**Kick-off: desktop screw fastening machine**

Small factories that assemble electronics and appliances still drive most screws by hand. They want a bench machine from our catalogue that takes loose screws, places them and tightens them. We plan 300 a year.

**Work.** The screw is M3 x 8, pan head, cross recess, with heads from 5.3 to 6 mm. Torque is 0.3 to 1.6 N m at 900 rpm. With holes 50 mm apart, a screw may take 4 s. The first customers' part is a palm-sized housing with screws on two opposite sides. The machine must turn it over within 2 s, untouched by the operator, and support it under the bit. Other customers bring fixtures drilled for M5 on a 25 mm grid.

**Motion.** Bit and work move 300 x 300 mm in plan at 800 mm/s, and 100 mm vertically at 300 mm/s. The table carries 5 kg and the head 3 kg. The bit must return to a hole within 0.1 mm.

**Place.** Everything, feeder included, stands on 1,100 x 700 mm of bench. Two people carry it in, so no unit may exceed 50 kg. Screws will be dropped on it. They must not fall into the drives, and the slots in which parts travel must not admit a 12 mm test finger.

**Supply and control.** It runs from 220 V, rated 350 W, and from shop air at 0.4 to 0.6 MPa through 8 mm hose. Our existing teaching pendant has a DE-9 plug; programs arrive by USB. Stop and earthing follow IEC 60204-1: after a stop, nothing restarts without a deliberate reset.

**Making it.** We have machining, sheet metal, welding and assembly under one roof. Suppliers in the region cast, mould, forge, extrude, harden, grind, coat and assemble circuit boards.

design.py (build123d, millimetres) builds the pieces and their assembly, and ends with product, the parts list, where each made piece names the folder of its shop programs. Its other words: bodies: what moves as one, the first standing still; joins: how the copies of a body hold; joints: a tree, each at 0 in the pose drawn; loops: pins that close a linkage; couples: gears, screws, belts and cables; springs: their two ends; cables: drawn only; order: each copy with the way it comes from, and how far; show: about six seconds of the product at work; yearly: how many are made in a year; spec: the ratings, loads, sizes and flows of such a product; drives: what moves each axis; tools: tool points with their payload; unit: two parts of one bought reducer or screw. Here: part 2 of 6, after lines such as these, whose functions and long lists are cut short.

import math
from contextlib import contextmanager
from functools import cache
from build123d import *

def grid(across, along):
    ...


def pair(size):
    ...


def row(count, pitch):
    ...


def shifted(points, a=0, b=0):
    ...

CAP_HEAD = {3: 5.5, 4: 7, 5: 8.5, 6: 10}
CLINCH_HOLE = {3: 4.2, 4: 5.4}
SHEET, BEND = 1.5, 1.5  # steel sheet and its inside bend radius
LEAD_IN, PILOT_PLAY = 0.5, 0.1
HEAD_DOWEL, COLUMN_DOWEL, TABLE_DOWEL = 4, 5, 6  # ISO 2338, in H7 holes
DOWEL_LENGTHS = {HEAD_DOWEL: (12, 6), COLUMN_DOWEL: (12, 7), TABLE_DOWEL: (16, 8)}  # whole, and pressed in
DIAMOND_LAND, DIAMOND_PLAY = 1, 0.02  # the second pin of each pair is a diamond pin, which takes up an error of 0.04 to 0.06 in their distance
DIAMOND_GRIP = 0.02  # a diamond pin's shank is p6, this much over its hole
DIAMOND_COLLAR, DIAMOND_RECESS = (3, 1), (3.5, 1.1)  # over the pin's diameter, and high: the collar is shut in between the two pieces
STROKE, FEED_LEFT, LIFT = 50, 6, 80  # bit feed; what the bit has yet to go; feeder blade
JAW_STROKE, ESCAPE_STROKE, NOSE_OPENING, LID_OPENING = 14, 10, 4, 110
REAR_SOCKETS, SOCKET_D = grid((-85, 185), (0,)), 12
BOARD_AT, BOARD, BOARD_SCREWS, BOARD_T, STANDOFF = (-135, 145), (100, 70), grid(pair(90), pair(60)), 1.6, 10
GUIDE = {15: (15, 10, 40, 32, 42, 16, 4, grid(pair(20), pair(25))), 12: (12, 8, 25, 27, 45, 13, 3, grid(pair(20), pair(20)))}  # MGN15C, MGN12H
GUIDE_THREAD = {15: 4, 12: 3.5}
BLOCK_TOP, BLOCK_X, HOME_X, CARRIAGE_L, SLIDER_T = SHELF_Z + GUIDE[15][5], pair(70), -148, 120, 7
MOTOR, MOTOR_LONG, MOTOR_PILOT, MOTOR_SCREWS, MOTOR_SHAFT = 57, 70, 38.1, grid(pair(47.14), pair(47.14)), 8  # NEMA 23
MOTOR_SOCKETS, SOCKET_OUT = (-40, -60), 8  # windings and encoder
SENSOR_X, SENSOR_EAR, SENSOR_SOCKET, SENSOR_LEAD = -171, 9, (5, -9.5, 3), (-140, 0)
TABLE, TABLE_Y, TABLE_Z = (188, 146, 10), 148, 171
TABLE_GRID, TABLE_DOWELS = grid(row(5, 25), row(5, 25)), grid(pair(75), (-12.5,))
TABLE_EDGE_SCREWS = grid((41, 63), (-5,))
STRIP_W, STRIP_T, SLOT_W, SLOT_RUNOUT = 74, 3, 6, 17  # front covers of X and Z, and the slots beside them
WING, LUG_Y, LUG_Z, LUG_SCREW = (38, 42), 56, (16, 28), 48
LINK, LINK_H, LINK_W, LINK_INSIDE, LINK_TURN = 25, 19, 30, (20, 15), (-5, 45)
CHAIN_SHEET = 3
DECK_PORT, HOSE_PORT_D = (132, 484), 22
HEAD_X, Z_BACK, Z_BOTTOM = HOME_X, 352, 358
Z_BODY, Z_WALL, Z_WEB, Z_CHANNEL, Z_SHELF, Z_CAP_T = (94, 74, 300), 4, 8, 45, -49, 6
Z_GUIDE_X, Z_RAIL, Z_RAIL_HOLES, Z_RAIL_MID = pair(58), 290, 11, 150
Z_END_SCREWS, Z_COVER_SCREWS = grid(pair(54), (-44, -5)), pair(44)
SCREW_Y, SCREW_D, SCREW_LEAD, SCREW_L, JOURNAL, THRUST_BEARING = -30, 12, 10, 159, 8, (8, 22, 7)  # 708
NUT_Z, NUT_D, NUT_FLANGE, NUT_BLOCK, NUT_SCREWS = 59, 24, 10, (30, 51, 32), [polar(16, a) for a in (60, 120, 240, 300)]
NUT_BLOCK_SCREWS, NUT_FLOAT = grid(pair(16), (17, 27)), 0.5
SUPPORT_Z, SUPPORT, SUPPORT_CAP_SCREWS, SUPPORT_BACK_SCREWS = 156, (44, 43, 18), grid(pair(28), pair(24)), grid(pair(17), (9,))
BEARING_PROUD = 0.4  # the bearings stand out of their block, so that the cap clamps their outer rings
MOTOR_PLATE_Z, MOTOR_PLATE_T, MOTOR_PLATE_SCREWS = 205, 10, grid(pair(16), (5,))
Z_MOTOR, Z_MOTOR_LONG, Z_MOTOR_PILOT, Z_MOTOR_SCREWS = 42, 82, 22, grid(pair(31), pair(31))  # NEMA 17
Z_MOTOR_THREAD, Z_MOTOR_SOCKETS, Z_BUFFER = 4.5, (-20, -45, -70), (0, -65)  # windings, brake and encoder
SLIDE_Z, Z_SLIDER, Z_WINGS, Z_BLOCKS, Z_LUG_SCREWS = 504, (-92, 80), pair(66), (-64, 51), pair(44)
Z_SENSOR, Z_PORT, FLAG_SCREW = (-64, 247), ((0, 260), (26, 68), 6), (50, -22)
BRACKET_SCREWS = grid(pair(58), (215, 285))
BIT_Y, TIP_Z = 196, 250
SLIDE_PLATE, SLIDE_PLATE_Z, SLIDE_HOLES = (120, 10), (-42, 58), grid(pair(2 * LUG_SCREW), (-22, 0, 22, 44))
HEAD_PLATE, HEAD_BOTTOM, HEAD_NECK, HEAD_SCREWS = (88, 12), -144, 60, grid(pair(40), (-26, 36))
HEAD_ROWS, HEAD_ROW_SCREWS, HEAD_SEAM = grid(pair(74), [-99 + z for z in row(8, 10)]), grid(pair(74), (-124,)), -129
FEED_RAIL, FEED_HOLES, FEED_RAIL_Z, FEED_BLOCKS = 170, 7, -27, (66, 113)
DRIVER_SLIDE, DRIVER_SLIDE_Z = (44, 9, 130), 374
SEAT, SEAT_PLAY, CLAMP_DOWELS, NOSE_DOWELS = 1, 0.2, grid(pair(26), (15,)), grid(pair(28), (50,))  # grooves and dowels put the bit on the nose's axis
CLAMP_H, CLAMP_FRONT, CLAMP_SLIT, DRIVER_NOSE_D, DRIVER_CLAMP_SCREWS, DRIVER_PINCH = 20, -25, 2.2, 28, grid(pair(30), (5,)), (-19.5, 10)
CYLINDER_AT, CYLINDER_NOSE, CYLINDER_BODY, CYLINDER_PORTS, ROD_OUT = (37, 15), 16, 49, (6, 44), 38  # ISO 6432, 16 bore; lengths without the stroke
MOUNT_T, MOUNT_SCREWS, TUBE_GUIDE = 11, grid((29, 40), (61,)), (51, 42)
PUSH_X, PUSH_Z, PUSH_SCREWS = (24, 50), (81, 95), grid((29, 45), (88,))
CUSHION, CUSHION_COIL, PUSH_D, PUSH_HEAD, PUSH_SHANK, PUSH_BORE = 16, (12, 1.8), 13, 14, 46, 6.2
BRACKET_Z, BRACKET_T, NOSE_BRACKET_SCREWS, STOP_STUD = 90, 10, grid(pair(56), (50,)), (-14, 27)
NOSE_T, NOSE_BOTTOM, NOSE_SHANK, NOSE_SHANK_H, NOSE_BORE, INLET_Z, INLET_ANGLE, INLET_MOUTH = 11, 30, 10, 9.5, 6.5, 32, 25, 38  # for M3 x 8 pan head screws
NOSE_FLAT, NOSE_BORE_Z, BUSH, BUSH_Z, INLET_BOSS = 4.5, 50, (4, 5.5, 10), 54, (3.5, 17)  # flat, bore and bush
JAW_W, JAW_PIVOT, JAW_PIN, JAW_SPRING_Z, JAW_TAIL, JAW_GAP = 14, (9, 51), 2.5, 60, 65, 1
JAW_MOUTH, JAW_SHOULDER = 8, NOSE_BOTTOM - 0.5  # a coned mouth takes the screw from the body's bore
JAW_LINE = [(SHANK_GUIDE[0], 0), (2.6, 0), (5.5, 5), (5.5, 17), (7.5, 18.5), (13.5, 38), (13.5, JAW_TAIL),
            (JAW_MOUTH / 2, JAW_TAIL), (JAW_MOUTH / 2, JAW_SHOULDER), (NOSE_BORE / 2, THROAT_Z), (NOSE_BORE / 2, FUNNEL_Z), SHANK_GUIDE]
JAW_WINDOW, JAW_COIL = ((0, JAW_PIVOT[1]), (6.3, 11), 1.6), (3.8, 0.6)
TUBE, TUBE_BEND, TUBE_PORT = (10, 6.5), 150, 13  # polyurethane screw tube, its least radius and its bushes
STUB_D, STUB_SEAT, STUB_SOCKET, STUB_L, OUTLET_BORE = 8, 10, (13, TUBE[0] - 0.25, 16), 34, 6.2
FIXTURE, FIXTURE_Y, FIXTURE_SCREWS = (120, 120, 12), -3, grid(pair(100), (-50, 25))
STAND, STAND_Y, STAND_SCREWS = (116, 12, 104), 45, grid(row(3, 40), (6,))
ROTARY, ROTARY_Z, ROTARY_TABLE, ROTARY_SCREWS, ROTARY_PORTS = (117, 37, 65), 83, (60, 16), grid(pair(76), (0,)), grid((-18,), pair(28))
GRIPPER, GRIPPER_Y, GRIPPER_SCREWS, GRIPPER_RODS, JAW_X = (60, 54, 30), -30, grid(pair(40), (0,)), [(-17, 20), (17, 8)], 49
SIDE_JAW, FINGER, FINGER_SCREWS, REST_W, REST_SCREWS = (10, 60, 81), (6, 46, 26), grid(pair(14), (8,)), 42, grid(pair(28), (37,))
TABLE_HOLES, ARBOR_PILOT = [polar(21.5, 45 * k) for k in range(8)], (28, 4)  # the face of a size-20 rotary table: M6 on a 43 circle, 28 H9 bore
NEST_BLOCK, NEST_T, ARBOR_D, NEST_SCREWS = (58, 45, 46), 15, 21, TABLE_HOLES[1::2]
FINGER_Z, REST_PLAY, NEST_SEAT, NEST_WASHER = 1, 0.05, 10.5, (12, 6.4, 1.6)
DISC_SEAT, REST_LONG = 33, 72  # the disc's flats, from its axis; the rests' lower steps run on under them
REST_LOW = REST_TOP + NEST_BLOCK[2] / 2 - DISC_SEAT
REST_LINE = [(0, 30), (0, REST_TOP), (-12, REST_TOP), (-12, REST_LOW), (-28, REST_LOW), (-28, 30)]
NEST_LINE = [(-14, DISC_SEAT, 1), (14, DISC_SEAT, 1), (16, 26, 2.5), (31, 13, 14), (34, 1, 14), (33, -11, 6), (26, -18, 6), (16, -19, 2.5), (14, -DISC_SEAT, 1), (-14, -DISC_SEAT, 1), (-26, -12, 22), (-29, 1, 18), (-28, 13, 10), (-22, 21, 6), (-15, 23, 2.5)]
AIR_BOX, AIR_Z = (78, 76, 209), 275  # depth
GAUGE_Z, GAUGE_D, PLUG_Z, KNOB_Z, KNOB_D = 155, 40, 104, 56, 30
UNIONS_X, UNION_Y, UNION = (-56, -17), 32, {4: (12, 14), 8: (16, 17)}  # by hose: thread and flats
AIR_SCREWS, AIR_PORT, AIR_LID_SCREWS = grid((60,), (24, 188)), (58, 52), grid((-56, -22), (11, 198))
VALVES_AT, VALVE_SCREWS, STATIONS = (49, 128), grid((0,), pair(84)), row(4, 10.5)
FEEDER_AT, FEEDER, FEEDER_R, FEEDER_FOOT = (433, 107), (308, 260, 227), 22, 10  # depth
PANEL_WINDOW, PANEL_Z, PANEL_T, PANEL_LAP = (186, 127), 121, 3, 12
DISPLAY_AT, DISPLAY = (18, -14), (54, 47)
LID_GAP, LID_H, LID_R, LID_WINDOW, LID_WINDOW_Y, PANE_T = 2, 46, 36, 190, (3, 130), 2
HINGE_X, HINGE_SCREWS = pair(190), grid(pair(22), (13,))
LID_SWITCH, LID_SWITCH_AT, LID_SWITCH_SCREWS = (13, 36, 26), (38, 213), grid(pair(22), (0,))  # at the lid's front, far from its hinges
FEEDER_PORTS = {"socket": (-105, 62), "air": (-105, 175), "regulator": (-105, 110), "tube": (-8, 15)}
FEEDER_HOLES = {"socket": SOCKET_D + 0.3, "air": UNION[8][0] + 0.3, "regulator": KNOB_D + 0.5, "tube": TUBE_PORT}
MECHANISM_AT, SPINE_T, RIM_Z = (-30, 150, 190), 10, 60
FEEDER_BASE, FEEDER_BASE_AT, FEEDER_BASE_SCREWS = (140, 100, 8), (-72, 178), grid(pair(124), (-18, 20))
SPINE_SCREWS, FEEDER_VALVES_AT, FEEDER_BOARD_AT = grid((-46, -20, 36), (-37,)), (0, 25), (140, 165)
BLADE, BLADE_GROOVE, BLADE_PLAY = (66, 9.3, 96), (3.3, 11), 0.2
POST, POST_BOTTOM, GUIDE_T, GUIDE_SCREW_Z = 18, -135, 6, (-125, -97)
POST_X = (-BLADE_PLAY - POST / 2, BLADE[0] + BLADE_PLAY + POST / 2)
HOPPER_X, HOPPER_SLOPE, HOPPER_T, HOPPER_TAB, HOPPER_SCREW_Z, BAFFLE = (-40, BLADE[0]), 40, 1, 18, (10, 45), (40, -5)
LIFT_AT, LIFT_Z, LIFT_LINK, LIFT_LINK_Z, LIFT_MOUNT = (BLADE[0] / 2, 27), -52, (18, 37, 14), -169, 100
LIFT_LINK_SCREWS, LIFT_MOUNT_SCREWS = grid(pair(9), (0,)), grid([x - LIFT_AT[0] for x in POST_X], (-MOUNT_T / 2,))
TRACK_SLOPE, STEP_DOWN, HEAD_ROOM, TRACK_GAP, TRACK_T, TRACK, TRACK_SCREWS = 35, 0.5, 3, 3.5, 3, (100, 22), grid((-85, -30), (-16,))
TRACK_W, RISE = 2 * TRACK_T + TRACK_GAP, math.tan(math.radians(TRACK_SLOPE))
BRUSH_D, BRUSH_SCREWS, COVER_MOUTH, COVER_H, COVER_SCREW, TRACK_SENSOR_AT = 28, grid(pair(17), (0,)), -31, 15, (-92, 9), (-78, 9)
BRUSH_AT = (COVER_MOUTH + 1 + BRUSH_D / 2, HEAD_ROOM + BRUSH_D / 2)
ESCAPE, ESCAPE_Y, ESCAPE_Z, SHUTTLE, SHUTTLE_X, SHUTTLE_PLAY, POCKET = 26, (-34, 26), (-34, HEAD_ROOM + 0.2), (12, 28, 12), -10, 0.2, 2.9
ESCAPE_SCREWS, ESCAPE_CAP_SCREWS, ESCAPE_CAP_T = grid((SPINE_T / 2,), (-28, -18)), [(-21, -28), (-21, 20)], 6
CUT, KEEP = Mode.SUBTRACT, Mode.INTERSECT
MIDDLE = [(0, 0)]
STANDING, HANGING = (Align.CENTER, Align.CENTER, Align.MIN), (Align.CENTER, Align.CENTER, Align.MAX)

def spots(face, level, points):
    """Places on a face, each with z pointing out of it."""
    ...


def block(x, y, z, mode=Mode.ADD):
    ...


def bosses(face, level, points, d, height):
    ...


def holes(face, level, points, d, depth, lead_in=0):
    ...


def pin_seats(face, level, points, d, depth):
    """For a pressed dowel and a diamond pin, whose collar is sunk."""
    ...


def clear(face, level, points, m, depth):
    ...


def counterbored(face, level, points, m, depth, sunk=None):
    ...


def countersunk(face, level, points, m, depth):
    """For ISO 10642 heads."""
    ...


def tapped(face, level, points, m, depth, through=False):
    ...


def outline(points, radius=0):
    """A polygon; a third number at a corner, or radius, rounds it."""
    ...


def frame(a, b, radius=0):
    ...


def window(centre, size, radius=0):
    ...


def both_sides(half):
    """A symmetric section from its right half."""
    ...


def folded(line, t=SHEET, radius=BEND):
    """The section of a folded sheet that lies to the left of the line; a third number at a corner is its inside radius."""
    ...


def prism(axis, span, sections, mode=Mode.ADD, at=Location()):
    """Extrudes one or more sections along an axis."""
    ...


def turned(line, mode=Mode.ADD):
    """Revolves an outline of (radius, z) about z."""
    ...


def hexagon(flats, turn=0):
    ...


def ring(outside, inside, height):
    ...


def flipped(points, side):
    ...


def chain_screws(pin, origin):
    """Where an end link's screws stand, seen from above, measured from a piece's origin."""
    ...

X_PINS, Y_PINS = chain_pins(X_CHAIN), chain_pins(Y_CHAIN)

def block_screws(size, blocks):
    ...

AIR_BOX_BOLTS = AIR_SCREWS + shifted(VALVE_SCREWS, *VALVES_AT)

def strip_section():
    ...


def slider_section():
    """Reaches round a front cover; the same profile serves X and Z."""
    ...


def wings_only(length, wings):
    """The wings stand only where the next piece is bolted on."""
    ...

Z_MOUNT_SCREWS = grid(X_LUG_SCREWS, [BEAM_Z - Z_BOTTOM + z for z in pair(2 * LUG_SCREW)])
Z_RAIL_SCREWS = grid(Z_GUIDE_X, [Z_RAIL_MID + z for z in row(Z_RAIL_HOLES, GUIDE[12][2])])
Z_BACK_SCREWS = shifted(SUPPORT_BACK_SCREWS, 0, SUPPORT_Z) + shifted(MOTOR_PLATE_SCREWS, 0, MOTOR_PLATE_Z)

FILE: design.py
def z_section():
    """The channel's floor is a raised seat, skimmed with the rail seats."""
    edge, inner = Z_BODY[0] / 2, Z_CHANNEL / 2
    half = [(edge, 0, 1), (edge, -Z_BODY[1], 1), (edge - Z_WALL, -Z_BODY[1]), (edge - Z_WALL, Z_SHELF), (inner, Z_SHELF), (inner, 1 - Z_WEB), (inner - 2, 1 - Z_WEB), (inner - 2, -Z_WEB)]
    void = [(inner + 3, -10), (inner + 10, -10), (inner + 10, -4), (edge - Z_WALL, -4), (edge - Z_WALL, Z_SHELF + 11), (inner + 3, Z_SHELF + 11)]
    return outline(both_sides(half)).make_holes([outline(flipped(void, side), 2).outer_wire() for side in (1, -1)])


def make_z_body():
    with BuildPart() as p:
        prism("Z", (0, Z_BODY[2]), z_section())
        tapped("-Y", Z_SHELF, Z_RAIL_SCREWS, 3, 11, through=True)
        counterbored("-Y", -Z_WEB, Z_MOUNT_SCREWS, 5, Z_WEB, sunk=5)
        countersunk("+Y", 0, Z_BACK_SCREWS, 4, Z_WEB)
        prism("Y", (-Z_WEB, 0), window(*Z_PORT), CUT)
        tapped("+Y", 0, BRACKET_SCREWS, 4, 11, through=True)
        tapped("+X", Z_BODY[0] / 2, shifted([Z_SENSOR], 0, SENSOR_EAR), 3, Z_WALL, through=True)
        tapped("+Z", Z_BODY[2], Z_END_SCREWS, 3, 7)
        tapped("-Z", 0, Z_END_SCREWS, 3, 7)
    return p.part


def make_z_cap():
    with BuildPart() as p:
        prism("Z", (0, Z_CAP_T), frame(pair(Z_BODY[0]), (-Z_BODY[1], 0), 1))
        countersunk("+Z", Z_CAP_T, Z_END_SCREWS, 3, Z_CAP_T)
        tapped("-Z", 0, [Z_BUFFER], 4, Z_CAP_T, through=True)
        tapped("-Y", -Z_BODY[1], grid(Z_COVER_SCREWS, (Z_CAP_T / 2,)), 3, 7)
    return p.part


Z_STRIP_SCREWS = grid(pair(Z_BODY[2] + Z_CAP_T), Z_COVER_SCREWS)


def make_z_cover():
    with BuildPart() as p:
        prism("X", pair(Z_BODY[2] + 2 * Z_CAP_T + 4), strip_section())
        countersunk("+Z", STRIP_T, Z_STRIP_SCREWS, 3, STRIP_T)
    return p.part


Z_SLIDER_SCREWS = block_screws(12, grid(Z_BLOCKS, Z_GUIDE_X))
Z_NUT_SCREWS = [(z + NUT_Z + Z_BOTTOM - SLIDE_Z, x) for x, z in NUT_BLOCK_SCREWS]
Z_FLAG_SCREW = [(-FLAG_SCREW[0], -FLAG_SCREW[1])]


def make_z_slider():
    """x runs up the axis."""
    with BuildPart() as p:
        prism("X", Z_SLIDER, slider_section())
        wings_only(Z_SLIDER, Z_WINGS)
        clear("+Z", SLIDER_T, Z_SLIDER_SCREWS, 3, SLIDER_T)
        counterbored("+Z", SLIDER_T, Z_NUT_SCREWS, 4, SLIDER_T, sunk=4)
        tapped("+Z", LUG_Z[1], grid(Z_LUG_SCREWS, pair(2 * LUG_SCREW)), 5, LUG_Z[1] - LUG_Z[0], through=True)
        tapped("+X", Z_WINGS[1], Z_FLAG_SCREW, 3, 7)
    return p.part


NUT_FRONT = Z_SHELF - GUIDE[12][5] - SCREW_Y


def make_nut_block():
    """The nut floats in its bore: its flange is tightened from below, with the slide run up to the bearings."""
    with BuildPart() as p:
        block(pair(NUT_BLOCK[0]), (NUT_FRONT, NUT_FRONT + NUT_BLOCK[1]), (0, NUT_BLOCK[2]))
        holes("-Z", 0, MIDDLE, NUT_D + NUT_FLOAT, NUT_BLOCK[2], LEAD_IN)
        tapped("-Z", 0, NUT_SCREWS, 4, 10)
        tapped("-Y", NUT_FRONT, NUT_BLOCK_SCREWS, 4, 9.5)
    return p.part


SUPPORT_Y = (-Z_WEB - SCREW_Y - SUPPORT[1], -Z_WEB - SCREW_Y)


def make_bearing_block():
    top = SUPPORT[2] - BEARING_PROUD
    with BuildPart() as p:
        block(pair(SUPPORT[0]), SUPPORT_Y, (0, top))
        holes("+Z", top, MIDDLE, 18, top)
        holes("+Z", top, MIDDLE, THRUST_BEARING[1], 2 * THRUST_BEARING[2] - BEARING_PROUD, LEAD_IN)
        tapped("+Z", top, SUPPORT_CAP_SCREWS, 3, 7)
        tapped("+Y", SUPPORT_Y[1], SUPPORT_BACK_SCREWS, 4, 9.5)
    return p.part


def make_bearing_cap():
    with BuildPart() as p:
        prism("Z", (0, 3), window((0, 0), (38, 34), 4))
        holes("+Z", 3, MIDDLE, 18, 3)
        clear("+Z", 3, SUPPORT_CAP_SCREWS, 3, 3)
    return p.part


def make_screw_collar():
    return ring(12, JOURNAL + 0.1, 4)


def make_motor_plate():
    with BuildPart() as p:
        block(pair(SUPPORT[0]), SUPPORT_Y, (0, MOTOR_PLATE_T))
        holes("+Z", MOTOR_PLATE_T, MIDDLE, Z_MOTOR_PILOT + PILOT_PLAY, MOTOR_PLATE_T, LEAD_IN)
        counterbored("-Z", 0, Z_MOTOR_SCREWS, 3, MOTOR_PLATE_T, sunk=2)
        tapped("+Y", SUPPORT_Y[1], MOTOR_PLATE_SCREWS, 4, 9.5)
    return p.part


def make_z_flag():
    reach = Z_SENSOR[0] - (Z_SHELF - GUIDE[12][5]) - FLAG_SCREW[1]
    with BuildPart() as p:
        prism("X", (4.5, 10), folded([(-5, 0), (reach + 0.5, 0), (reach + 0.5, 12)], 1, 1))
        block((-5, 4.5), (-5, 5), (0, 1))
        clear("+Z", 1, MIDDLE, 3, 1)
    return p.part


CHAIN_ARM_Z = round(X_PINS[-1].position.Z + LINK_H / 2 - Z_BOTTOM, 2)


def make_x_chain_bracket():
    t, top = CHAIN_SHEET, CHAIN_ARM_Z + CHAIN_SHEET
    with BuildPart() as p:
        prism("X", (-36, 112), folded([(82, top), (0, top), (0, 197)], t, t))
        block((56, 112), (0, 12), (197, top), CUT)
        prism("Y", (0, t), window(*Z_PORT), CUT)
        clear("+Y", t, BRACKET_SCREWS, 4, t)
        holes("+Z", top, chain_screws(X_PINS[-1], (HEAD_X, Z_BACK)), CLINCH_HOLE[3], t)
    return p.part


# ======== Head
SLIDE_BACK = Z_BACK + Z_SHELF - GUIDE[12][5] - LUG_Z[1]
HEAD_BACK = SLIDE_BACK - SLIDE_PLATE[1]
FEED_RAIL_Y = HEAD_BACK - HEAD_PLATE[1] + SEAT
DRIVER_BACK = FEED_RAIL_Y - GUIDE[12][5] + SEAT
CLAMP_BACK = DRIVER_BACK - DRIVER_SLIDE[1] - BIT_Y
FEED_RAIL_SCREWS = grid((0,), [FEED_RAIL_Z + z for z in row(FEED_HOLES, GUIDE[12][2])])
FEED_BLOCK_SCREWS = block_screws(12, grid((0,), FEED_BLOCKS))


def seat_span(width):
    """Across a groove: the guide is pushed against the left flank as it is screwed down; the right flank stands clear."""
    return (-width / 2, width / 2 + SEAT_PLAY)


def make_slide_plate():
    (low, top), edge, t = SLIDE_PLATE_Z, SLIDE_PLATE[0] / 2, SLIDE_PLATE[1]
    with BuildPart() as p:
        prism("Y", (-t, 0), outline([(-edge, low, 3), (edge, low, 3), (edge, top), (-edge, top, 8)]))
        counterbored("-Y", -t, SLIDE_HOLES, 5, t, sunk=5)
        tapped("-Y", -t, HEAD_SCREWS, 5, t, through=True)
        tapped("+Z", top, shifted(MOUNT_SCREWS, 0, BIT_Y - SLIDE_BACK), 4, 11)
    return p.part


def make_head_plate():
    edge, t = HEAD_PLATE[0] / 2, HEAD_PLATE[1]
    with BuildPart() as p:
        prism("Y", (-t, 0), outline(both_sides([(edge, HEAD_BOTTOM, 4), (edge, SLIDE_PLATE_Z[0], 3), (HEAD_NECK / 2, SLIDE_PLATE_Z[0], 6), (HEAD_NECK / 2, SLIDE_PLATE_Z[1], 3)])))
        counterbored("-Y", -t, HEAD_SCREWS, 5, t)
        tapped("-Y", -t, HEAD_ROWS, 4, t, through=True)
        prism("Y", (-t, SEAT - t), frame(seat_span(GUIDE[12][0]), (FEED_RAIL_Z - FEED_RAIL / 2 - 7, SLIDE_PLATE_Z[1] + 10), 5.5), CUT)
        block(pair(2 * edge), (-t, 0.5 - t), [HEAD_SEAM + z for z in pair(1.2)], CUT)  # the seam over the plate's foot
        tapped("-Y", SEAT - t, FEED_RAIL_SCREWS, 3, 8)
        pin_seats("-Z", HEAD_BOTTOM, shifted(NOSE_DOWELS, 0, BIT_Y - HEAD_BACK), HEAD_DOWEL, 7)
        tapped("-Z", HEAD_BOTTOM, shifted(NOSE_BRACKET_SCREWS, 0, BIT_Y - HEAD_BACK), 5, 12)
    return p.part


def make_driver_slide():
    edge, t, top = DRIVER_SLIDE[0] / 2, *DRIVER_SLIDE[1:]
    with BuildPart() as p:
        prism("Y", (-t, 0), outline([(-edge, 0), (edge, 0), (edge, PUSH_Z[0], 4), (PUSH_X[1], PUSH_Z[0]), (PUSH_X[1], PUSH_Z[1]), (edge, PUSH_Z[1], 4), (edge, top, 3), (-edge, top, 3)]))
        prism("Y", (-SEAT, 0), frame(seat_span(GUIDE[12][3]), (FEED_BLOCKS[0] - GUIDE[12][4] / 2 - 7, top + 10), 6.5), CUT)
        counterbored("-Y", -t, FEED_BLOCK_SCREWS, 3, t, sunk=3)
        pin_seats("-Y", -t, CLAMP_DOWELS, HEAD_DOWEL, t)
        clear("-Y", -t, DRIVER_CLAMP_SCREWS + PUSH_SCREWS, 4, t)
    return p.part


def make_driver_clamp():
    """A slit collar round the driver's nose."""
    edge, step = DRIVER_SLIDE[0] / 2, 18.5
    with BuildPart() as p:
        prism("Z", (0, CLAMP_H), frame(pair(2 * step), (CLAMP_FRONT, CLAMP_BACK), 1))
        prism("Z", (0, CLAMP_H / 2), outline(both_sides([(step, -16), (step, -14, 4.5), (edge, -10, 2), (edge, CLAMP_BACK, 1)])))
        holes("+Z", CLAMP_H, MIDDLE, DRIVER_NOSE_D + 0.02, CLAMP_H, LEAD_IN)
        clear("-X", -step, [DRIVER_PINCH], 4, step)
        tapped("+X", step, [DRIVER_PINCH], 4, step, through=True)
        block(pair(CLAMP_SLIT), (CLAMP_FRONT, 0), (0, CLAMP_H), CUT)
        tapped("+Y", CLAMP_BACK, DRIVER_CLAMP_SCREWS, 4, 10)
        holes("+Y", CLAMP_BACK, CLAMP_DOWELS, HEAD_DOWEL, 7, LEAD_IN)
    return p.part


def make_push_block():
    with BuildPart() as p:
        block(PUSH_X, (CYLINDER_AT[1] - 8, CLAMP_BACK), PUSH_Z)
        holes("+Z", PUSH_Z[1], [CYLINDER_AT], PUSH_BORE, PUSH_Z[1] - PUSH_Z[0], LEAD_IN)
        tapped("+Y", CLAMP_BACK, PUSH_SCREWS, 4, 10)
    return p.part


def make_push_rod():
    """Screws onto the piston rod and pushes the driver's slide through the cushion spring."""
    with BuildPart() as p:
        turned([(0, -PUSH_SHANK), (2.4, -PUSH_SHANK), (3, 0.6 - PUSH_SHANK), (3, 0), (PUSH_D / 2, 0), (PUSH_D / 2, PUSH_HEAD - LEAD_IN), (PUSH_D / 2 - LEAD_IN, PUSH_HEAD), (0, PUSH_HEAD)])
        tapped("+Z", PUSH_HEAD, MIDDLE, 6, 9)
    return p.part


def make_cushion_spring():
    return ring(CUSHION_COIL[0], CUSHION_COIL[0] - 2 * CUSHION_COIL[1], CUSHION)


def make_cylinder_mount():
    back = SLIDE_BACK - BIT_Y
    with BuildPart() as p:
        prism("Z", (0, MOUNT_T), frame((24, SLIDE_PLATE[0] / 2), (CYLINDER_AT[1] - 13, back), 2))
        holes("+Z", MOUNT_T, [CYLINDER_AT], CYLINDER_NOSE + 0.2, MOUNT_T, LEAD_IN)
        counterbored("+Z", MOUNT_T, MOUNT_SCREWS, 4, MOUNT_T, sunk=4)
        holes("+Z", MOUNT_T, [TUBE_GUIDE], TUBE_PORT, MOUNT_T, LEAD_IN)  # its bush guides the screw tube
    return p.part


NOSE_BAR = (HEAD_BACK - HEAD_PLATE[1] - BIT_Y, HEAD_BACK - BIT_Y)


def make_nose_bracket():
    top = SLIDE_Z + HEAD_BOTTOM - TIP_Z - BRACKET_Z
    with BuildPart() as p:
        prism("Z", (0, BRACKET_T), outline(both_sides([(41, NOSE_BAR[1]), (41, NOSE_BAR[0]), (21, NOSE_BAR[0] - 4, 6), (21, 18, 4), (11, 6, 6), (11, -13, 2)])))
        block(pair(82), NOSE_BAR, (BRACKET_T, top))
        holes("-Z", 0, MIDDLE, NOSE_SHANK, BRACKET_T, LEAD_IN)
        counterbored("-Z", 0, NOSE_BRACKET_SCREWS, 5, top)
        holes("+Z", top, NOSE_DOWELS, HEAD_DOWEL, top, LEAD_IN)
        tapped("-Z", 0, [STOP_STUD], 6, BRACKET_T, through=True)
        tapped("-Y", -13, [(0, BRACKET_T / 2)], 4, 10, through=True)
    return p.part


ON_INLET = Pos(0, 0, INLET_Z) * Rot(0, INLET_ANGLE, 0)


def make_nose_body():
    """The bit runs down its bore, centred by a bush; screws come in by the slanted inlet, which joins it just above the jaws."""
    on_inlet = lambda x, z: tuple((ON_INLET * Pos(x, 0, z)).position)[::2]
    side, top = NOSE_T / 2, BRACKET_Z + NOSE_SHANK_H
    with BuildPart() as p:
        prism("Y", pair(NOSE_T), outline([(-8, BRACKET_Z), (-8, 42), (-5.5, NOSE_BOTTOM), (5.5, NOSE_BOTTOM), on_inlet(6, 12), on_inlet(6, INLET_MOUTH), (*on_inlet(-8.9, INLET_MOUTH), 2.2), (8, BRACKET_Z)]))
        bosses("+Z", BRACKET_Z, MIDDLE, NOSE_SHANK - 0.03, NOSE_SHANK_H)
        block(pair(NOSE_SHANK), (-NOSE_SHANK, -NOSE_FLAT), (BRACKET_Z, top), CUT)
        bosses("+Y", -side - 1, [on_inlet(*INLET_BOSS)], 4, NOSE_T + 2)  # the heads of the inlet's pin
        block(pair(6), pair(2 * JAW_PIVOT[0] + 6), [JAW_PIVOT[1] + z for z in pair(7)])
        holes("+X", 3, grid(pair(2 * JAW_PIVOT[0]), JAW_PIVOT[1:]), JAW_PIN + 0.2, 6)
        holes("-Y", -side, [(0, JAW_SPRING_Z)], 4.2, 1.2)
        holes("+Y", side, [(0, JAW_SPRING_Z)], 4.2, 1.2)
        turned([(0, NOSE_BOTTOM), (NOSE_BORE / 2, NOSE_BOTTOM), (NOSE_BORE / 2, NOSE_BORE_Z), (0, NOSE_BORE_Z + 0.3 * NOSE_BORE)], CUT)
        holes("+Z", top, MIDDLE, BUSH[1] + 0.3, top - BUSH_Z - BUSH[2] - 1)
        holes("+Z", top, MIDDLE, BUSH[1], top - BUSH_Z + 1)
        holes("+Z", top, MIDDLE, BUSH[0] + 0.5, top - NOSE_BORE_Z)
        with Locations(ON_INLET):
            holes("+Z", INLET_MOUTH, MIDDLE, NOSE_BORE, INLET_MOUTH)
            holes("+Z", INLET_MOUTH, MIDDLE, STUB_D + 0.05, STUB_SEAT)
            with Locations((0, 0, INLET_MOUTH - STUB_SEAT)):
                Cone(0, STUB_D / 2 + 0.025, 0.3 * STUB_D, align=HANGING, mode=CUT)
    return p.part


STUB_FLOOR = STUB_L - STUB_SOCKET[2]


def stub(bore):
    """A spigot, and a socket that grips the tube's outside; bore: the passage from the socket's floor to the spigot's end."""
    r, outside, seat, neck = STUB_D / 2, STUB_SOCKET[0] / 2, STUB_SOCKET[1] / 2, STUB_FLOOR - 2
    with BuildPart() as p:
        turned([(r, 0), (r, neck - 2.5), (outside, neck), (outside, STUB_L), (seat + LEAD_IN, STUB_L), (seat, STUB_L - LEAD_IN), (seat, STUB_FLOOR), *bore])
    return p.part


def make_tube_stub():
    """At the nose: a cone leads the screw from the tube into the spigot."""
    return stub([(NOSE_BORE / 2, STUB_FLOOR - 1), (NOSE_BORE / 2, 0)])


def make_outlet_stub():
    """At the feeder: a cone leads the screw into a bore that is narrower than the tube's."""
    return stub([(OUTLET_BORE / 2, STUB_FLOOR), (OUTLET_BORE / 2, LEAD_IN), (OUTLET_BORE / 2 + LEAD_IN, 0)])


def make_nose_jaw():
    """Half of a turned cone: a funnel leads the shank into its guide, and the pair hold the screw by its head until the bit pushes it through. The split is milled."""
    side = NOSE_T / 2
    with BuildPart() as p:
        turned(JAW_LINE)
        prism("X", pair(JAW_W), outline([(-0.05, 0), (-0.05, JAW_SHOULDER), (-side, JAW_SHOULDER), (-side, JAW_PIVOT[1] - 3), (-side - JAW_GAP, JAW_PIVOT[1] - 3), (-side - JAW_GAP, JAW_TAIL), (-20, JAW_TAIL), (-20, 0)]), KEEP)
        prism("Y", (-20, 0), window(*JAW_WINDOW), CUT)
        holes("+X", JAW_W / 2, [(-JAW_PIVOT[0], JAW_PIVOT[1])], JAW_PIN, JAW_W)
        holes("+Y", -side - JAW_GAP, [(0, JAW_SPRING_Z)], 4.2, 3)
    return p.part


JAW_SPRING = 1.2 + JAW_GAP + 3


def make_jaw_spring():
    return ring(JAW_COIL[0], JAW_COIL[0] - 2 * JAW_COIL[1], JAW_SPRING)


# ======== Fixture
def make_fixture_base():
    t = FIXTURE[2]
    with BuildPart() as p:
        prism("Z", (0, t), window((0, FIXTURE_Y), FIXTURE))
        counterbored("+Z", t, FIXTURE_SCREWS, 5, t)
        counterbored("-Z", 0, shifted(STAND_SCREWS, 0, STAND_Y), 5, t)
        holes("-Z", 0, TABLE_DOWELS, TABLE_DOWEL, t, LEAD_IN)
        tapped("+Z", t, shifted(GRIPPER_SCREWS, 0, GRIPPER_Y), 5, t, through=True)
    return p.part


def make_rotary_stand():
    with BuildPart() as p:
        block(pair(STAND[0]), (0, STAND[1]), (0, STAND[2]))
        tapped("-Y", 0, shifted(ROTARY_SCREWS, 0, ROTARY_Z - FIXTURE[2]), 6, STAND[1], through=True)
        tapped("-Z", 0, STAND_SCREWS, 5, 12)
    return p.part


def make_side_jaw():
    t, w, h = SIDE_JAW
    with BuildPart() as p:
        block((0, t), pair(w), (0, h))
        prism("X", (0, FINGER[0]), frame(pair(FINGER[1] + 0.4), (-10, FINGER[2] + 2), 4.5), CUT)
        clear("+X", t, FINGER_SCREWS + REST_SCREWS, 4, t)
    return p.part


def make_jaw_rest():
    """Shut, its upper step lies under the nest block and its lower one runs on under the disc: they take the bit's thrust off the rotary table."""
    with BuildPart() as p:
        prism("Y", pair(REST_W), outline(REST_LINE))
        prism("Y", pair(REST_LONG), frame((-28, 0), (30, REST_LOW)))
        tapped("+X", 0, REST_SCREWS, 4, 7.5)
    return p.part


def make_nest_block():
    w, t, h = NEST_BLOCK
    with BuildPart() as p:
        prism("Y", (-t, 0), window((0, 0), (w, h), 2))
        holes("-Y", -t, MIDDLE, ARBOR_D, t, LEAD_IN)
        clear("-Y", -t, NEST_SCREWS, 6, t)
        holes("-Y", -t, NEST_SCREWS, NEST_WASHER[0] + 0.5, t - NEST_SEAT)
        tapped("+Z", h / 2, [(0, -t / 2)], 5, h / 2 - 8, through=True)
    return p.part


def make_nest_disc():
    with BuildPart() as p:
        prism("Y", (-NEST_T, 0), outline(NEST_LINE))
        holes("+Y", 0, MIDDLE, ARBOR_D, NEST_T, LEAD_IN)
        tapped("+Z", NEST_LINE[0][1], [(0, -NEST_T / 2)], 5, NEST_LINE[0][1] - 8, through=True)
    return p.part


ARBOR_L, ARBOR_FLAT, ARBOR_FLAT_Z = NEST_BLOCK[1] + NEST_T, 9.5, (16, 57)


def make_nest_arbor():
    """Centres the nest in the rotary table's pilot bore; both set screws bear on its flat."""
    r, pilot = ARBOR_D / 2 - 0.02, ARBOR_PILOT[0] / 2 - 0.02
    with BuildPart() as p:
        turned([(0, -ARBOR_PILOT[1]), (pilot - LEAD_IN, -ARBOR_PILOT[1]), (pilot, LEAD_IN - ARBOR_PILOT[1]), (pilot, 0), (r, 0), (r, ARBOR_L - LEAD_IN), (r - LEAD_IN, ARBOR_L), (0, ARBOR_L)])
        block(pair(ARBOR_D), (ARBOR_FLAT, ARBOR_D), ARBOR_FLAT_Z, CUT)
    return p.part


Y_ARM_Z = round(Y_PINS[-1].position.Z + LINK_H / 2 - TABLE_Z, 2)


def make_y_chain_bracket():
    t, top = CHAIN_SHEET, Y_ARM_Z + CHAIN_SHEET
    with BuildPart() as p:
        prism("Y", (29, TABLE[1] / 2), folded([(70, top), (0, top), (0, -TABLE[2])], t, t))
        clear("+X", t, TABLE_EDGE_SCREWS, 4, t)
        holes("+Z", top, chain_screws(Y_PINS[-1], (TABLE[0] / 2, TABLE_Y)), CLINCH_HOLE[3], t)
    return p.part


# ======== Air box
AIR_MID = -AIR_BOX[0] / 2


def make_air_box():
    w, d, h = AIR_BOX
    bend, lip = SHEET + BEND, 18
    with BuildPart() as p:
        prism("X", (SHEET + 0.3 - w, -bend), folded([(d - SHEET, h - lip), (d - SHEET, h), (0, h), (0, 0), (d - SHEET, 0), (d - SHEET, lip)]))
        block((-w, bend + 0.2 - w), (d - 2 * bend, d), (0, h), CUT)
        prism("Z", (bend + 0.5, h - bend - 0.5), folded([(-10, 0), (0, 0), (0, d - bend - 1)]))
        holes("-Y", 0, [(AIR_MID, GAUGE_Z)], GAUGE_D + 0.5, SHEET)
        holes("-Y", 0, [(AIR_MID, PLUG_Z)], 12.3, SHEET)
        holes("-Y", 0, [(AIR_MID, KNOB_Z)], KNOB_D + 0.5, SHEET)
        holes("+Z", h, grid(UNIONS_X, (UNION_Y,)), UNION[4][0] + 0.3, SHEET)
        holes("-Z", 0, [(UNIONS_X[0], UNION_Y)], UNION[8][0] + 0.3, SHEET)
        holes("-Z", 0, [(UNIONS_X[1], UNION_Y)], SOCKET_D + 0.3, SHEET)
        clear("+X", 0, AIR_BOX_BOLTS, 4, SHEET)
        holes("+X", 0, [AIR_PORT], HOSE_PORT_D + 0.3, SHEET)
        holes("+Y", d - SHEET, AIR_LID_SCREWS, CLINCH_HOLE[3], SHEET)
    return p.part


def make_air_box_cover():
    w, d, h = AIR_BOX
    with BuildPart() as p:
        prism("Z", (0, h), folded([(-0.5, d), (-w, d), (-w, 0)]))
        clear("+Y", d, AIR_LID_SCREWS, 3, SHEET)
    return p.part


def bare_board():
    with BuildPart() as p:
        prism("Z", (0, BOARD_T), window((0, 0), BOARD))
        holes("+Z", BOARD_T, BOARD_SCREWS, 3.2, BOARD_T)
    return p.part


def make_interface_board():
    return bare_board()


def make_feeder_board():
    return bare_board()


# ======== Feeder
ON_FEEDER_BASE = Pos(*FEEDER_BASE_AT, SHEET + FEEDER_BASE[2]) * Rot(0, 0, 90)
FEEDER_FLOOR_SCREWS = [(FEEDER_BASE_AT[0] - b, FEEDER_BASE_AT[1] + a) for a, b in FEEDER_BASE_SCREWS]
ON_FEEDER_WALL = spots("+X", -FEEDER[0] / 2, [FEEDER_BOARD_AT])[0]  # the board stands on the wall behind the spine, where no stray screw can lie on it


def make_feeder_case():
    w, d, h = FEEDER
    with BuildPart() as p:
        prism("Y", (SHEET, d - SHEET), folded([(-w / 2, h), (-w / 2, 0), (w / 2, 0), (w / 2, h)], radius=FEEDER_R - SHEET))
        clear("-Z", 0, FEEDER_FLOOR_SCREWS, 4, SHEET)
        holes("-X", -w / 2, shifted(BOARD_SCREWS, *FEEDER_BOARD_AT), CLINCH_HOLE[3], SHEET)
        clear("-X", -w / 2, shifted(LID_SWITCH_SCREWS, *LID_SWITCH_AT), 3, SHEET)
    return p.part

def feeder_wall():
    return outline(both_sides([(FEEDER[0] / 2, 0, FEEDER_R), (FEEDER[0] / 2, FEEDER[2])]))


def make_feeder_front():
    edge, (low, top) = PANEL_WINDOW[0] / 2, [PANEL_Z + z for z in pair(PANEL_WINDOW[1])]
    with BuildPart() as p:
        prism("Y", (0, SHEET), feeder_wall())
        prism("Y", (0, SHEET), outline(both_sides([(edge, low, 1), (edge, top, 11)])), CUT)
    return p.part


HINGE_Z = FEEDER[2] + LID_GAP / 2
HINGE_HOLES = [s for x in HINGE_X for s in shifted(HINGE_SCREWS, x)]


def make_feeder_back():
    with BuildPart() as p:
        prism("Y", (-SHEET, 0), feeder_wall())
        holes("+Y", 0, [(x, HINGE_Z - z) for x, z in HINGE_HOLES], CLINCH_HOLE[3], SHEET)
        for name, at in FEEDER_PORTS.items():
            holes("+Y", 0, [at], FEEDER_HOLES[name], SHEET)
    return p.part


def make_feeder_panel():
    with BuildPart() as p:
        prism("Y", (0, PANEL_T), window((0, 0), [s + 2 * PANEL_LAP for s in PANEL_WINDOW], 3))
        prism("Y", (0, PANEL_T), window(DISPLAY_AT, DISPLAY, 1), CUT)
    return p.part


def lid_line(inset=0):
    return [(FEEDER[1] - inset, 0), (FEEDER[1] - inset, LID_H - inset), (inset, LID_H - inset, LID_R - SHEET - inset), (inset, 0)]


def make_feeder_lid():
    with BuildPart() as p:
        prism("X", pair(FEEDER[0] - 2 * SHEET), folded(lid_line()))
        lid_opening()
        holes("+Y", FEEDER[1], shifted(HINGE_HOLES, 0, -LID_GAP / 2), CLINCH_HOLE[3], SHEET)
    return p.part


def lid_opening():
    """The window runs from the rolled front over the top; its lower edge is square to the sheet."""
    centre = (LID_R, LID_H - LID_R)
    tilt = Pos(0, *centre) * Rot(90 - 15, 0, 0)
    prism("Z", (LID_R - 12, LID_R + 5), frame(pair(LID_WINDOW), (0, 26), 10), CUT, tilt)
    prism("Z", (centre[1] + 20, LID_H + 1), frame(pair(LID_WINDOW), (-20, LID_WINDOW_Y[1]), 10), CUT)


def make_lid_end():
    with BuildPart() as p:
        prism("X", pair(SHEET), outline([(FEEDER[1], 0), (FEEDER[1], LID_H, SHEET + BEND), (0, LID_H, LID_R), (0, 0)]))
    return p.part


def make_lid_window():
    top = LID_H - SHEET
    with BuildPart() as p:
        prism("X", pair(LID_WINDOW + 2 * PANEL_LAP), folded([(LID_WINDOW_Y[1] + PANEL_LAP, top), (SHEET, top), (SHEET, LID_WINDOW_Y[0])], PANE_T, LID_R - SHEET - PANE_T))
    return p.part


IN_FEEDER, ON_TRACK = Pos(*MECHANISM_AT) * Rot(0, 0, 90), Rot(0, -TRACK_SLOPE, 0)
SPINE_FOOT = ON_FEEDER_BASE.position.Z - MECHANISM_AT[2]
BLADE_TOP = STEP_DOWN / math.cos(math.radians(TRACK_SLOPE))
VALLEY_Z = BLADE_TOP + 1 - LIFT
GUIDE_SCREWS = grid(POST_X, GUIDE_SCREW_Z)
HOPPER_SCREWS = grid((HOPPER_X[0] - 10, HOPPER_X[1] + 10), HOPPER_SCREW_Z)


def on_track(points):
    """Points of the track's side view, in the upright one."""
    return [(*tuple((ON_TRACK * Pos(p[0], 0, p[1])).position)[::2], *p[2:]) for p in points]


def over(x, z):
    """The upright point at x of a line that runs z above the track."""
    return (x, x * RISE + z / math.cos(math.radians(TRACK_SLOPE)))


def make_feeder_base():
    t = FEEDER_BASE[2]
    with BuildPart() as p:
        prism("Z", (-t, 0), window((0, 0), FEEDER_BASE, 4))
        tapped("-Z", -t, FEEDER_BASE_SCREWS + [(FEEDER_VALVES_AT[0] + b, FEEDER_VALVES_AT[1] + a) for a, b in VALVE_SCREWS], 4, t, through=True)
        countersunk("-Z", -t, SPINE_SCREWS, 5, t)
    return p.part


def make_spine():
    """Carries the whole sorter, and is the hopper's back wall."""
    back, front, (left, right), slot_top = POST_X[1] + POST / 2, HOPPER_X[0] - HOPPER_TAB - 2, [LIFT_AT[0] + x for x in pair(LIFT_LINK[0] + 2)], LIFT_LINK_Z + LIFT + LIFT_LINK[2] / 2 + 2
    with BuildPart() as p:
        prism("Y", (0, SPINE_T), outline([(back, SPINE_FOOT), (back, RIM_Z, 4), (front, RIM_Z, 4), (*over(front, 25), 10), *on_track([(-TRACK[0], 25, 4), (-TRACK[0], -40, 4)]), (-30, -110, 20), (-30, SPINE_FOOT),
                                          (left, SPINE_FOOT), (left, slot_top, 2), (right, slot_top, 2), (right, SPINE_FOOT)]))
        tapped("-Y", 0, GUIDE_SCREWS + HOPPER_SCREWS, 4, SPINE_T, through=True)
        countersunk("-Y", 0, shifted(LIFT_MOUNT_SCREWS, LIFT_AT[0], LIFT_Z), 4, SPINE_T)
        tapped("-Z", SPINE_FOOT, shifted(SPINE_SCREWS, FEEDER_BASE_AT[1] - MECHANISM_AT[1], MECHANISM_AT[0] - FEEDER_BASE_AT[0]), 5, 10)
        with Locations(ON_TRACK):
            tapped("-Y", 0, TRACK_SCREWS + [COVER_SCREW], 3, SPINE_T, through=True)
            countersunk("-Y", 0, shifted(BRUSH_SCREWS, *BRUSH_AT), 3, SPINE_T)
            holes("-Y", 0, [BRUSH_AT], 7.2, SPINE_T)
            tapped("-X", -TRACK[0], ESCAPE_SCREWS, 4, 11)
    return p.part


def make_blade():
    """Rises through the heap; screws that drop into its groove hang by their heads and slide off into the track. Origin: the low end of its top."""
    w, t, h = BLADE
    with BuildPart() as p:
        prism("Y", pair(t), outline([(0, -h), (w, -h), over(w, 0), (0, 0)]))
        prism("X", (-w, 2 * w), frame(pair(BLADE_GROOVE[0]), (-BLADE_GROOVE[1], 1)), CUT, ON_TRACK)
        countersunk("-Y", -t / 2, shifted(LIFT_LINK_SCREWS, LIFT_AT[0], LIFT_LINK_Z + LIFT - BLADE_TOP), 3, t)
    return p.part


def make_blade_post():
    """Guides the blade's high side and closes that end of the hopper."""
    with BuildPart() as p:
        block([POST_X[1] + x for x in pair(POST)], (-TRACK_W, 0), (POST_BOTTOM, RIM_Z))
        clear("+Y", 0, [s for s in GUIDE_SCREWS + HOPPER_SCREWS if s[0] > 0], 4, TRACK_W)
    return p.part


def make_track_post():
    """Guides the blade's low side and closes the hopper under the track."""
    far, under = HOPPER_X[0] - 3, -TRACK[1] - 0.2
    with BuildPart() as p:
        prism("Y", (-TRACK_W, 0), outline([(-BLADE_PLAY, POST_BOTTOM), over(-BLADE_PLAY, under), over(far, under), (far, -64), (-BLADE_PLAY - POST, -88, 8), (-BLADE_PLAY - POST, POST_BOTTOM)]))
        clear("+Y", 0, [s for s in GUIDE_SCREWS if s[0] < 0], 4, TRACK_W)
    return p.part


def make_track_cover():
    """Keeps the heads down on the rails; its horn closes the hopper behind the brush."""
    inner, outer = HOPPER_X[0] + 1, HOPPER_X[0] - HOPPER_TAB - 2
    mouth = (COVER_MOUTH * math.cos(math.radians(TRACK_SLOPE)) - inner) / math.sin(math.radians(TRACK_SLOPE))
    strip = on_track([(0.2 - TRACK[0], COVER_H), (0.2 - TRACK[0], HEAD_ROOM), (COVER_MOUTH, HEAD_ROOM), (COVER_MOUTH, mouth, 7)])
    with BuildPart() as p:
        prism("Y", (-TRACK_W, 0), outline([*strip, (inner, RIM_Z), (outer, RIM_Z, 4), (*over(outer, COVER_H), 7)]))
        clear("+Y", 0, [s for s in HOPPER_SCREWS if s[0] < 0], 4, TRACK_W)
        clear("+Y", 0, on_track([COVER_SCREW]), 3, TRACK_W)
        tapped("+Y", 0, on_track([TRACK_SENSOR_AT]), 3, TRACK_W, through=True)
    return p.part


def make_blade_guide():
    """Its top lies close under the hopper's floor."""
    left, right, valley = POST_X[0] - POST / 2, POST_X[1] + POST / 2, VALLEY_Z - 2.5
    with BuildPart() as p:
        prism("Y", (-GUIDE_T, 0), outline([(left, POST_BOTTOM, 2), (right, POST_BOTTOM, 2), (right, valley + BLADE[0] * RISE, 2), (BLADE[0], valley + BLADE[0] * RISE), (0, valley), (left, valley - left * RISE, 2)]))
        clear("+Y", 0, GUIDE_SCREWS, 4, GUIDE_T)
    return p.part


def make_lift_link():
    w, length, h = LIFT_LINK
    back = (BLADE[1] - TRACK_W) / 2
    with BuildPart() as p:
        block(pair(w), (back, length), pair(h))
        tapped("+Z", h / 2, [(0, LIFT_AT[1])], 6, h, through=True)
        tapped("-Y", back, LIFT_LINK_SCREWS, 3, 9)
    return p.part


def make_lift_mount():
    with BuildPart() as p:
        prism("Z", (-MOUNT_T, 0), outline(both_sides([(LIFT_MOUNT / 2, SPINE_T), (LIFT_MOUNT / 2, LIFT_AT[1], 3), (14, LIFT_AT[1] + 14, 6)])))
        holes("+Z", 0, [(0, LIFT_AT[1])], CYLINDER_NOSE + 0.2, MOUNT_T, LEAD_IN)
        tapped("-Y", SPINE_T, LIFT_MOUNT_SCREWS, 4, 12)
    return p.part


LEAN = math.radians(HOPPER_SLOPE)
ON_VALLEY, FLOOR_FOLD = Pos(0, -TRACK_W, VALLEY_Z) * Rot(-HOPPER_SLOPE, 0, 0), math.atan(RISE * math.cos(LEAN))


def make_hopper():
    """A trough whose valley runs down to the blade's low end. One floor meets the lowered blade; the other lies under the brush and returns what it rejects."""
    t, face, gap, long = HOPPER_T, -TRACK_W, 0.3, 300
    corners = [abs(x) * math.tan(FLOOR_FOLD) for x in HOPPER_X]
    near = lambda high: -gap - high * math.tan(LEAN)
    far = lambda high: (high * math.cos(LEAN) + 7 + VALLEY_Z - RIM_Z) / math.sin(LEAN)
    with BuildPart() as p:
        prism("Y", (far(0), 0), folded([(HOPPER_X[1], long), (HOPPER_X[1], corners[1]), (0, 0), (HOPPER_X[0], corners[0]), (HOPPER_X[0], long)], t, t), at=ON_VALLEY)
        for x, high in zip(HOPPER_X, corners):
            side, wide = math.copysign(1, x), abs(x) / math.cos(FLOOR_FOLD)
            floor = ON_VALLEY * Rot(0, -side * math.degrees(FLOOR_FOLD), 0)
            for edge, beyond in ((near, long), (far, -long)):
                ends = [(-1, edge(1)), (2, edge(1)), (wide - 2, edge(high + 1)), (wide + 4, edge(high + 1)), (wide + 4, beyond), (-1, beyond)]
                prism("Z", (-3, 1.5), outline(flipped(ends, side)), CUT, floor)
            prism("X", (x - 1.5 * t, x + 1.5 * t), frame((-long, far(high + 1)), (high, long)), CUT, ON_VALLEY)
            block((x - 1.5 * t, x + 1.5 * t), (face - gap, long), pair(2 * long), CUT)
        block(pair(long), pair(2 * long), (RIM_Z, 2 * long), CUT)
        for x in HOPPER_X:
            side, low = math.copysign(1, x), HOPPER_SCREW_Z[0] - 15
            block((x - 2 * t, x + 2 * t), (face - 2 * t, 0), (low - 1.5 * t, RIM_Z), CUT)
            line = [(x + side * HOPPER_TAB, face), (x, face), (x, face - 5)]
            prism("Z", (low, RIM_Z), folded(line if side > 0 else line[::-1], t, t))
        clear("+Y", face, HOPPER_SCREWS, 4, t)
    return p.part


def make_hopper_baffle():
    """Holds the stock back, so that the heap at the blade stays under the track."""
    (left, right), low = HOPPER_X, BAFFLE[1]
    with BuildPart() as p:
        prism("Y", (-HOPPER_T, 0), outline([(left, RIM_Z), (left, low), (right - 12, low), (right, low + 12 * RISE), (right, RIM_Z)]))
    return p.part


def make_track_rail():
    """Its uphill end stands upright, close to the blade."""
    end = lambda z: (z * RISE - (BLADE_PLAY + 0.1) / math.cos(math.radians(TRACK_SLOPE)), z)
    with BuildPart() as p:
        prism("Y", (-TRACK_T, 0), outline([(0.2 - TRACK[0], 0), (0.2 - TRACK[0], -TRACK[1]), end(-TRACK[1]), end(0)]))
        clear("+Y", 0, TRACK_SCREWS, 3, TRACK_T)
    return p.part


def make_track_spacer():
    return ring(7, 3.2, TRACK_GAP)


OUTLET = (SHUTTLE_X + SHUTTLE[0] / 2 - POCKET, -TRACK_W / 2 - ESCAPE_STROKE)  # the pocket takes one head of 5.3 to 6, so the next screw stays on the track
SHUTTLE_Y, SHUTTLE_Z = (-13, SHUTTLE[1] - 13), ESCAPE_Z[1] - SHUTTLE_PLAY - SHUTTLE[2] / 2


def make_escapement_housing():
    """Origin: the track's lower end. The slide carries one screw from the track to the outlet, and blocks the queue meanwhile."""
    top, floor, track = ESCAPE_Z[1], SHUTTLE_Z - SHUTTLE[2] / 2, -TRACK_W / 2
    with BuildPart() as p:
        block((-ESCAPE, 0), ESCAPE_Y, ESCAPE_Z)
        prism("Z", (floor, top), frame([SHUTTLE_X + x for x in pair(SHUTTLE[0] + SHUTTLE_PLAY)], (SHUTTLE_Y[0] - ESCAPE_STROKE - 4, SHUTTLE_Y[1] + 3.5), 3.2), CUT)
        block((-5, 0), [track + y for y in pair(NOSE_BORE + 0.3)], (-STEP_DOWN, top), CUT)
        block((-5, 0), [track + y for y in pair(TRACK_GAP + 0.2)], (floor, 0), CUT)
        holes("-Z", ESCAPE_Z[0], [OUTLET], NOSE_BORE + 0.3, floor + 1.5 - ESCAPE_Z[0])
        holes("-Z", ESCAPE_Z[0], [OUTLET], STUB_D + 0.05, STUB_SEAT)
        holes("+Y", ESCAPE_Y[1], [(SHUTTLE_X, SHUTTLE_Z)], 8, 9)
        clear("+X", 0, ESCAPE_SCREWS, 4, ESCAPE)
        tapped("+Z", top, ESCAPE_CAP_SCREWS, 3, 7)
    return p.part


def slide_pocket():
    """A ramp beside the pocket eases the next screw back."""
    w, back, (near, far) = SHUTTLE[0], OUTLET[0] - SHUTTLE_X - NOSE_BORE / 2, [y - TRACK_W / 2 for y in pair(NOSE_BORE)]
    return outline([(w, near), (back, near, NOSE_BORE / 2), (back, far, NOSE_BORE / 2), (w / 2 - 1.2, far), (w / 2, far + 3), (w, far + 3)])


def make_escapement_slide():
    w, _, h = SHUTTLE
    with BuildPart() as p:
        block(pair(w), SHUTTLE_Y, pair(h))
        prism("Z", pair(h), slide_pocket(), CUT)
        tapped("+Y", SHUTTLE_Y[1], MIDDLE, 4, 9)
    return p.part


def make_escapement_cap():
    with BuildPart() as p:
        block((-ESCAPE, 0), ESCAPE_Y, (0, ESCAPE_CAP_T))
        tapped("+Z", ESCAPE_CAP_T, [OUTLET], 5, ESCAPE_CAP_T, through=True)
        clear("+Z", ESCAPE_CAP_T, ESCAPE_CAP_SCREWS, 3, ESCAPE_CAP_T)
    return p.part


# ======== Bought: screws and other standard parts
@cache
def make_screw(kind, m, length):
    tip = [(0, -length), (0.38 * m, -length), (m / 2, 0.12 * m - length)]
    d = CAP_HEAD[m]
    head, top, key = {"Cap": ([(m / 2, 0), (d / 2, 0), (d / 2, 0.9 * m), (0.45 * d, m)], m, 0.8 * m),
                      "Button": ([(m / 2, 0), (0.95 * m, 0), (0.95 * m, 0.08 * m), (0.75 * m, 0.35 * m), (0.42 * m, 0.55 * m)], 0.55 * m, 0.62 * m),
                      "Countersunk": ([(m / 2, -0.62 * m), (1.12 * m, 0)], 0, 0.62 * m), "Set": ([(m / 2, 0)], 0, m / 2)}[kind]
    with BuildPart() as p:
        turned(tip + head + [(0, top)])
        prism("Z", (top - 0.45 * m, top), hexagon(key), CUT)
    return p.part


@cache
def make_nut(m, flats, height):
    with BuildPart() as p:
        prism("Z", (0, height), hexagon(flats))
        holes("+Z", height, MIDDLE, m, height)
    return p.part


def make_clinch_nut(m):
    outside, height = {3: (6.3, 1.5), 4: (7.9, 2)}[m]
    with BuildPart() as p:
        turned([(m / 2, -0.9), (CLINCH_HOLE[m] / 2, -0.9), (CLINCH_HOLE[m] / 2, 0), (outside / 2, 0), (outside / 2, height), (m / 2, height)])
    return p.part


def make_pin(d, length):
    with BuildPart() as p:
        turned([(0, 0), (0.4 * d, 0), (d / 2, 0.1 * d), (d / 2, length - 0.1 * d), (0.4 * d, length), (0, length)])
    return p.part


def make_dowel(d):
    return make_pin(d, DOWEL_LENGTHS[d][0])


def make_diamond_pin(d):
    """Its head bears on two lands, at +y and -y, and is relieved along x, the line to the round dowel."""
    (length, shank), land, head = DOWEL_LENGTHS[d], DIAMOND_LAND / 2, (d - DIAMOND_PLAY) / 2
    edge, grip = math.sqrt(head**2 - land**2), (d + DIAMOND_GRIP) / 2
    collar, seat = (d + DIAMOND_COLLAR[0]) / 2, shank - DIAMOND_RECESS[1]
    neck = seat + DIAMOND_COLLAR[1]
    relief = [(land, -d), (d, -d), (d, d), (land, d), (land, edge), (land + edge * math.tan(math.radians(30)), 0), (land, -edge)]
    with BuildPart() as p:
        turned([(0, 0), (0.4 * d, 0), (grip, 0.1 * d), (grip, seat), (collar, seat), (collar, neck), (head, neck), (head, length - 0.1 * d), (0.4 * d, length), (0, length)])
        prism("Z", (neck, length), [outline(flipped(relief, side)) for side in (1, -1)], CUT)
    return p.part


def make_stud(m, length):
    with BuildPart() as p:
        turned([(0, -length), (0.4 * m, -length), (m / 2, 0.1 * m - length), (m / 2, 0), (0, 0)])
    return p.part


def make_jaw_pin():
    """As it sits: its coil is 2.7 across when free."""
    return ring(JAW_PIN + 0.04, JAW_PIN - 0.9, JAW_W)


def make_bearing_ring(size, outer):
    bore, outside, width = size
    split = bore + 0.32 * (outside - bore)
    return ring(outside, split + 0.2, width) if outer else ring(split, bore, width)


def make_stud_foot(d, height, m, stud):
    """A rubber foot or buffer; its stud points down."""
    with BuildPart() as p:
        turned([(0, -stud), (m / 2, -stud), (m / 2, 0), (d / 2, 0), (0.48 * d, height, d / 12), (0, height)])
    return p.part


def make_feeder_foot():
    with BuildPart() as p:
        turned([(0, 0), (0, -FEEDER_FOOT), (8.4, -FEEDER_FOOT), (10, 0)])
    return p.part


def make_lid_buffer():
    with BuildPart() as p:
        prism("X", pair(16), outline([(0.3, 0), (SHEET, 0), (SHEET, -10), (7, -10), (7, LID_GAP, 1), (0.3, LID_GAP)]))
    return p.part


# ======== Bought: guides and drives
def rail_outline(size, play=0):
    edge, high = GUIDE[size][0] / 2 + play, GUIDE[size][1] + play
    return outline(both_sides([(edge, 0), (edge, high - 4), (edge - 1, high - 3), (edge - 1, high - 2.5), (edge, high - 1.5), (edge, high)]))


def make_rail(size, length, count):
    high, points = GUIDE[size][1], grid(row(count, GUIDE[size][2]), (0,))
    with BuildPart() as p:
        prism("X", pair(length), rail_outline(size))
        holes("+Z", high, points, 3.5, high)
        holes("+Z", high, points, 6, 4.5)
    return p.part


def make_guide_block(size):
    width, length, top, under, screws = GUIDE[size][3:]
    with BuildPart() as p:
        block(pair(length - 14), pair(width), (under, top))
        block(pair(length), pair(width - 0.6), (under, top - 0.4))
        prism("X", pair(length), rail_outline(size, 0.02), CUT)
        holes("+Z", top, screws, 3, GUIDE_THREAD[size])
    return p.part


def sockets(face, level, points, size):
    """Keyed sockets that stand out of a face."""
    for place in spots(face, level, points):
        prism("Z", (0, SOCKET_OUT), window((0, 0), size), at=place)
        prism("Z", (2, SOCKET_OUT), outline([(-size[0] / 2 + 1, -size[1] / 2 + 1), (size[0] / 2 - 1, -size[1] / 2 + 1), (size[0] / 2 - 1, size[1] / 2 - 2.5), (size[0] / 2 - 2.5, size[1] / 2 - 1), (-size[0] / 2 + 1, size[1] / 2 - 1)]), CUT, place)


def make_belt_motor():
    edge = MOTOR / 2
    with BuildPart() as p:
        prism("Z", (-5, 0), window((0, 0), (MOTOR, MOTOR), 4))
        prism("Z", (-MOTOR_LONG, -5), outline(both_sides([(18, -edge), (18, -18, 4), (edge, -18), (edge, 18), (18, 18, 4), (18, edge)])))
        sockets("-X", -edge, grid((0,), MOTOR_SOCKETS), (18, 9))
        bosses("+Z", 0, MIDDLE, MOTOR_PILOT, 1.6)
        holes("+Z", 0, MOTOR_SCREWS, 5, 5)
        holes("+Z", 1.6, MIDDLE, MOTOR_SHAFT + 0.04, MOTOR_LONG - 2)
        holes("+Z", -9, MIDDLE, 30.4, 36)
    return p.part


def rotor(shaft, out, drum, drum_z, tail):
    """A motor's rotor; its shaft has a flat on +x."""
    with BuildPart() as p:
        bosses("+Z", tail, MIDDLE, shaft, out - tail)
        bosses("+Z", drum_z[0], MIDDLE, drum, drum_z[1] - drum_z[0])
        block((shaft / 2 - 0.5, shaft), pair(shaft), (5, out), CUT)
    return p.part


def make_belt_rotor():
    return rotor(MOTOR_SHAFT, 25, 30, (-44.9, -9.1), -60)


PULLEY_SCREW_Z = 4.5
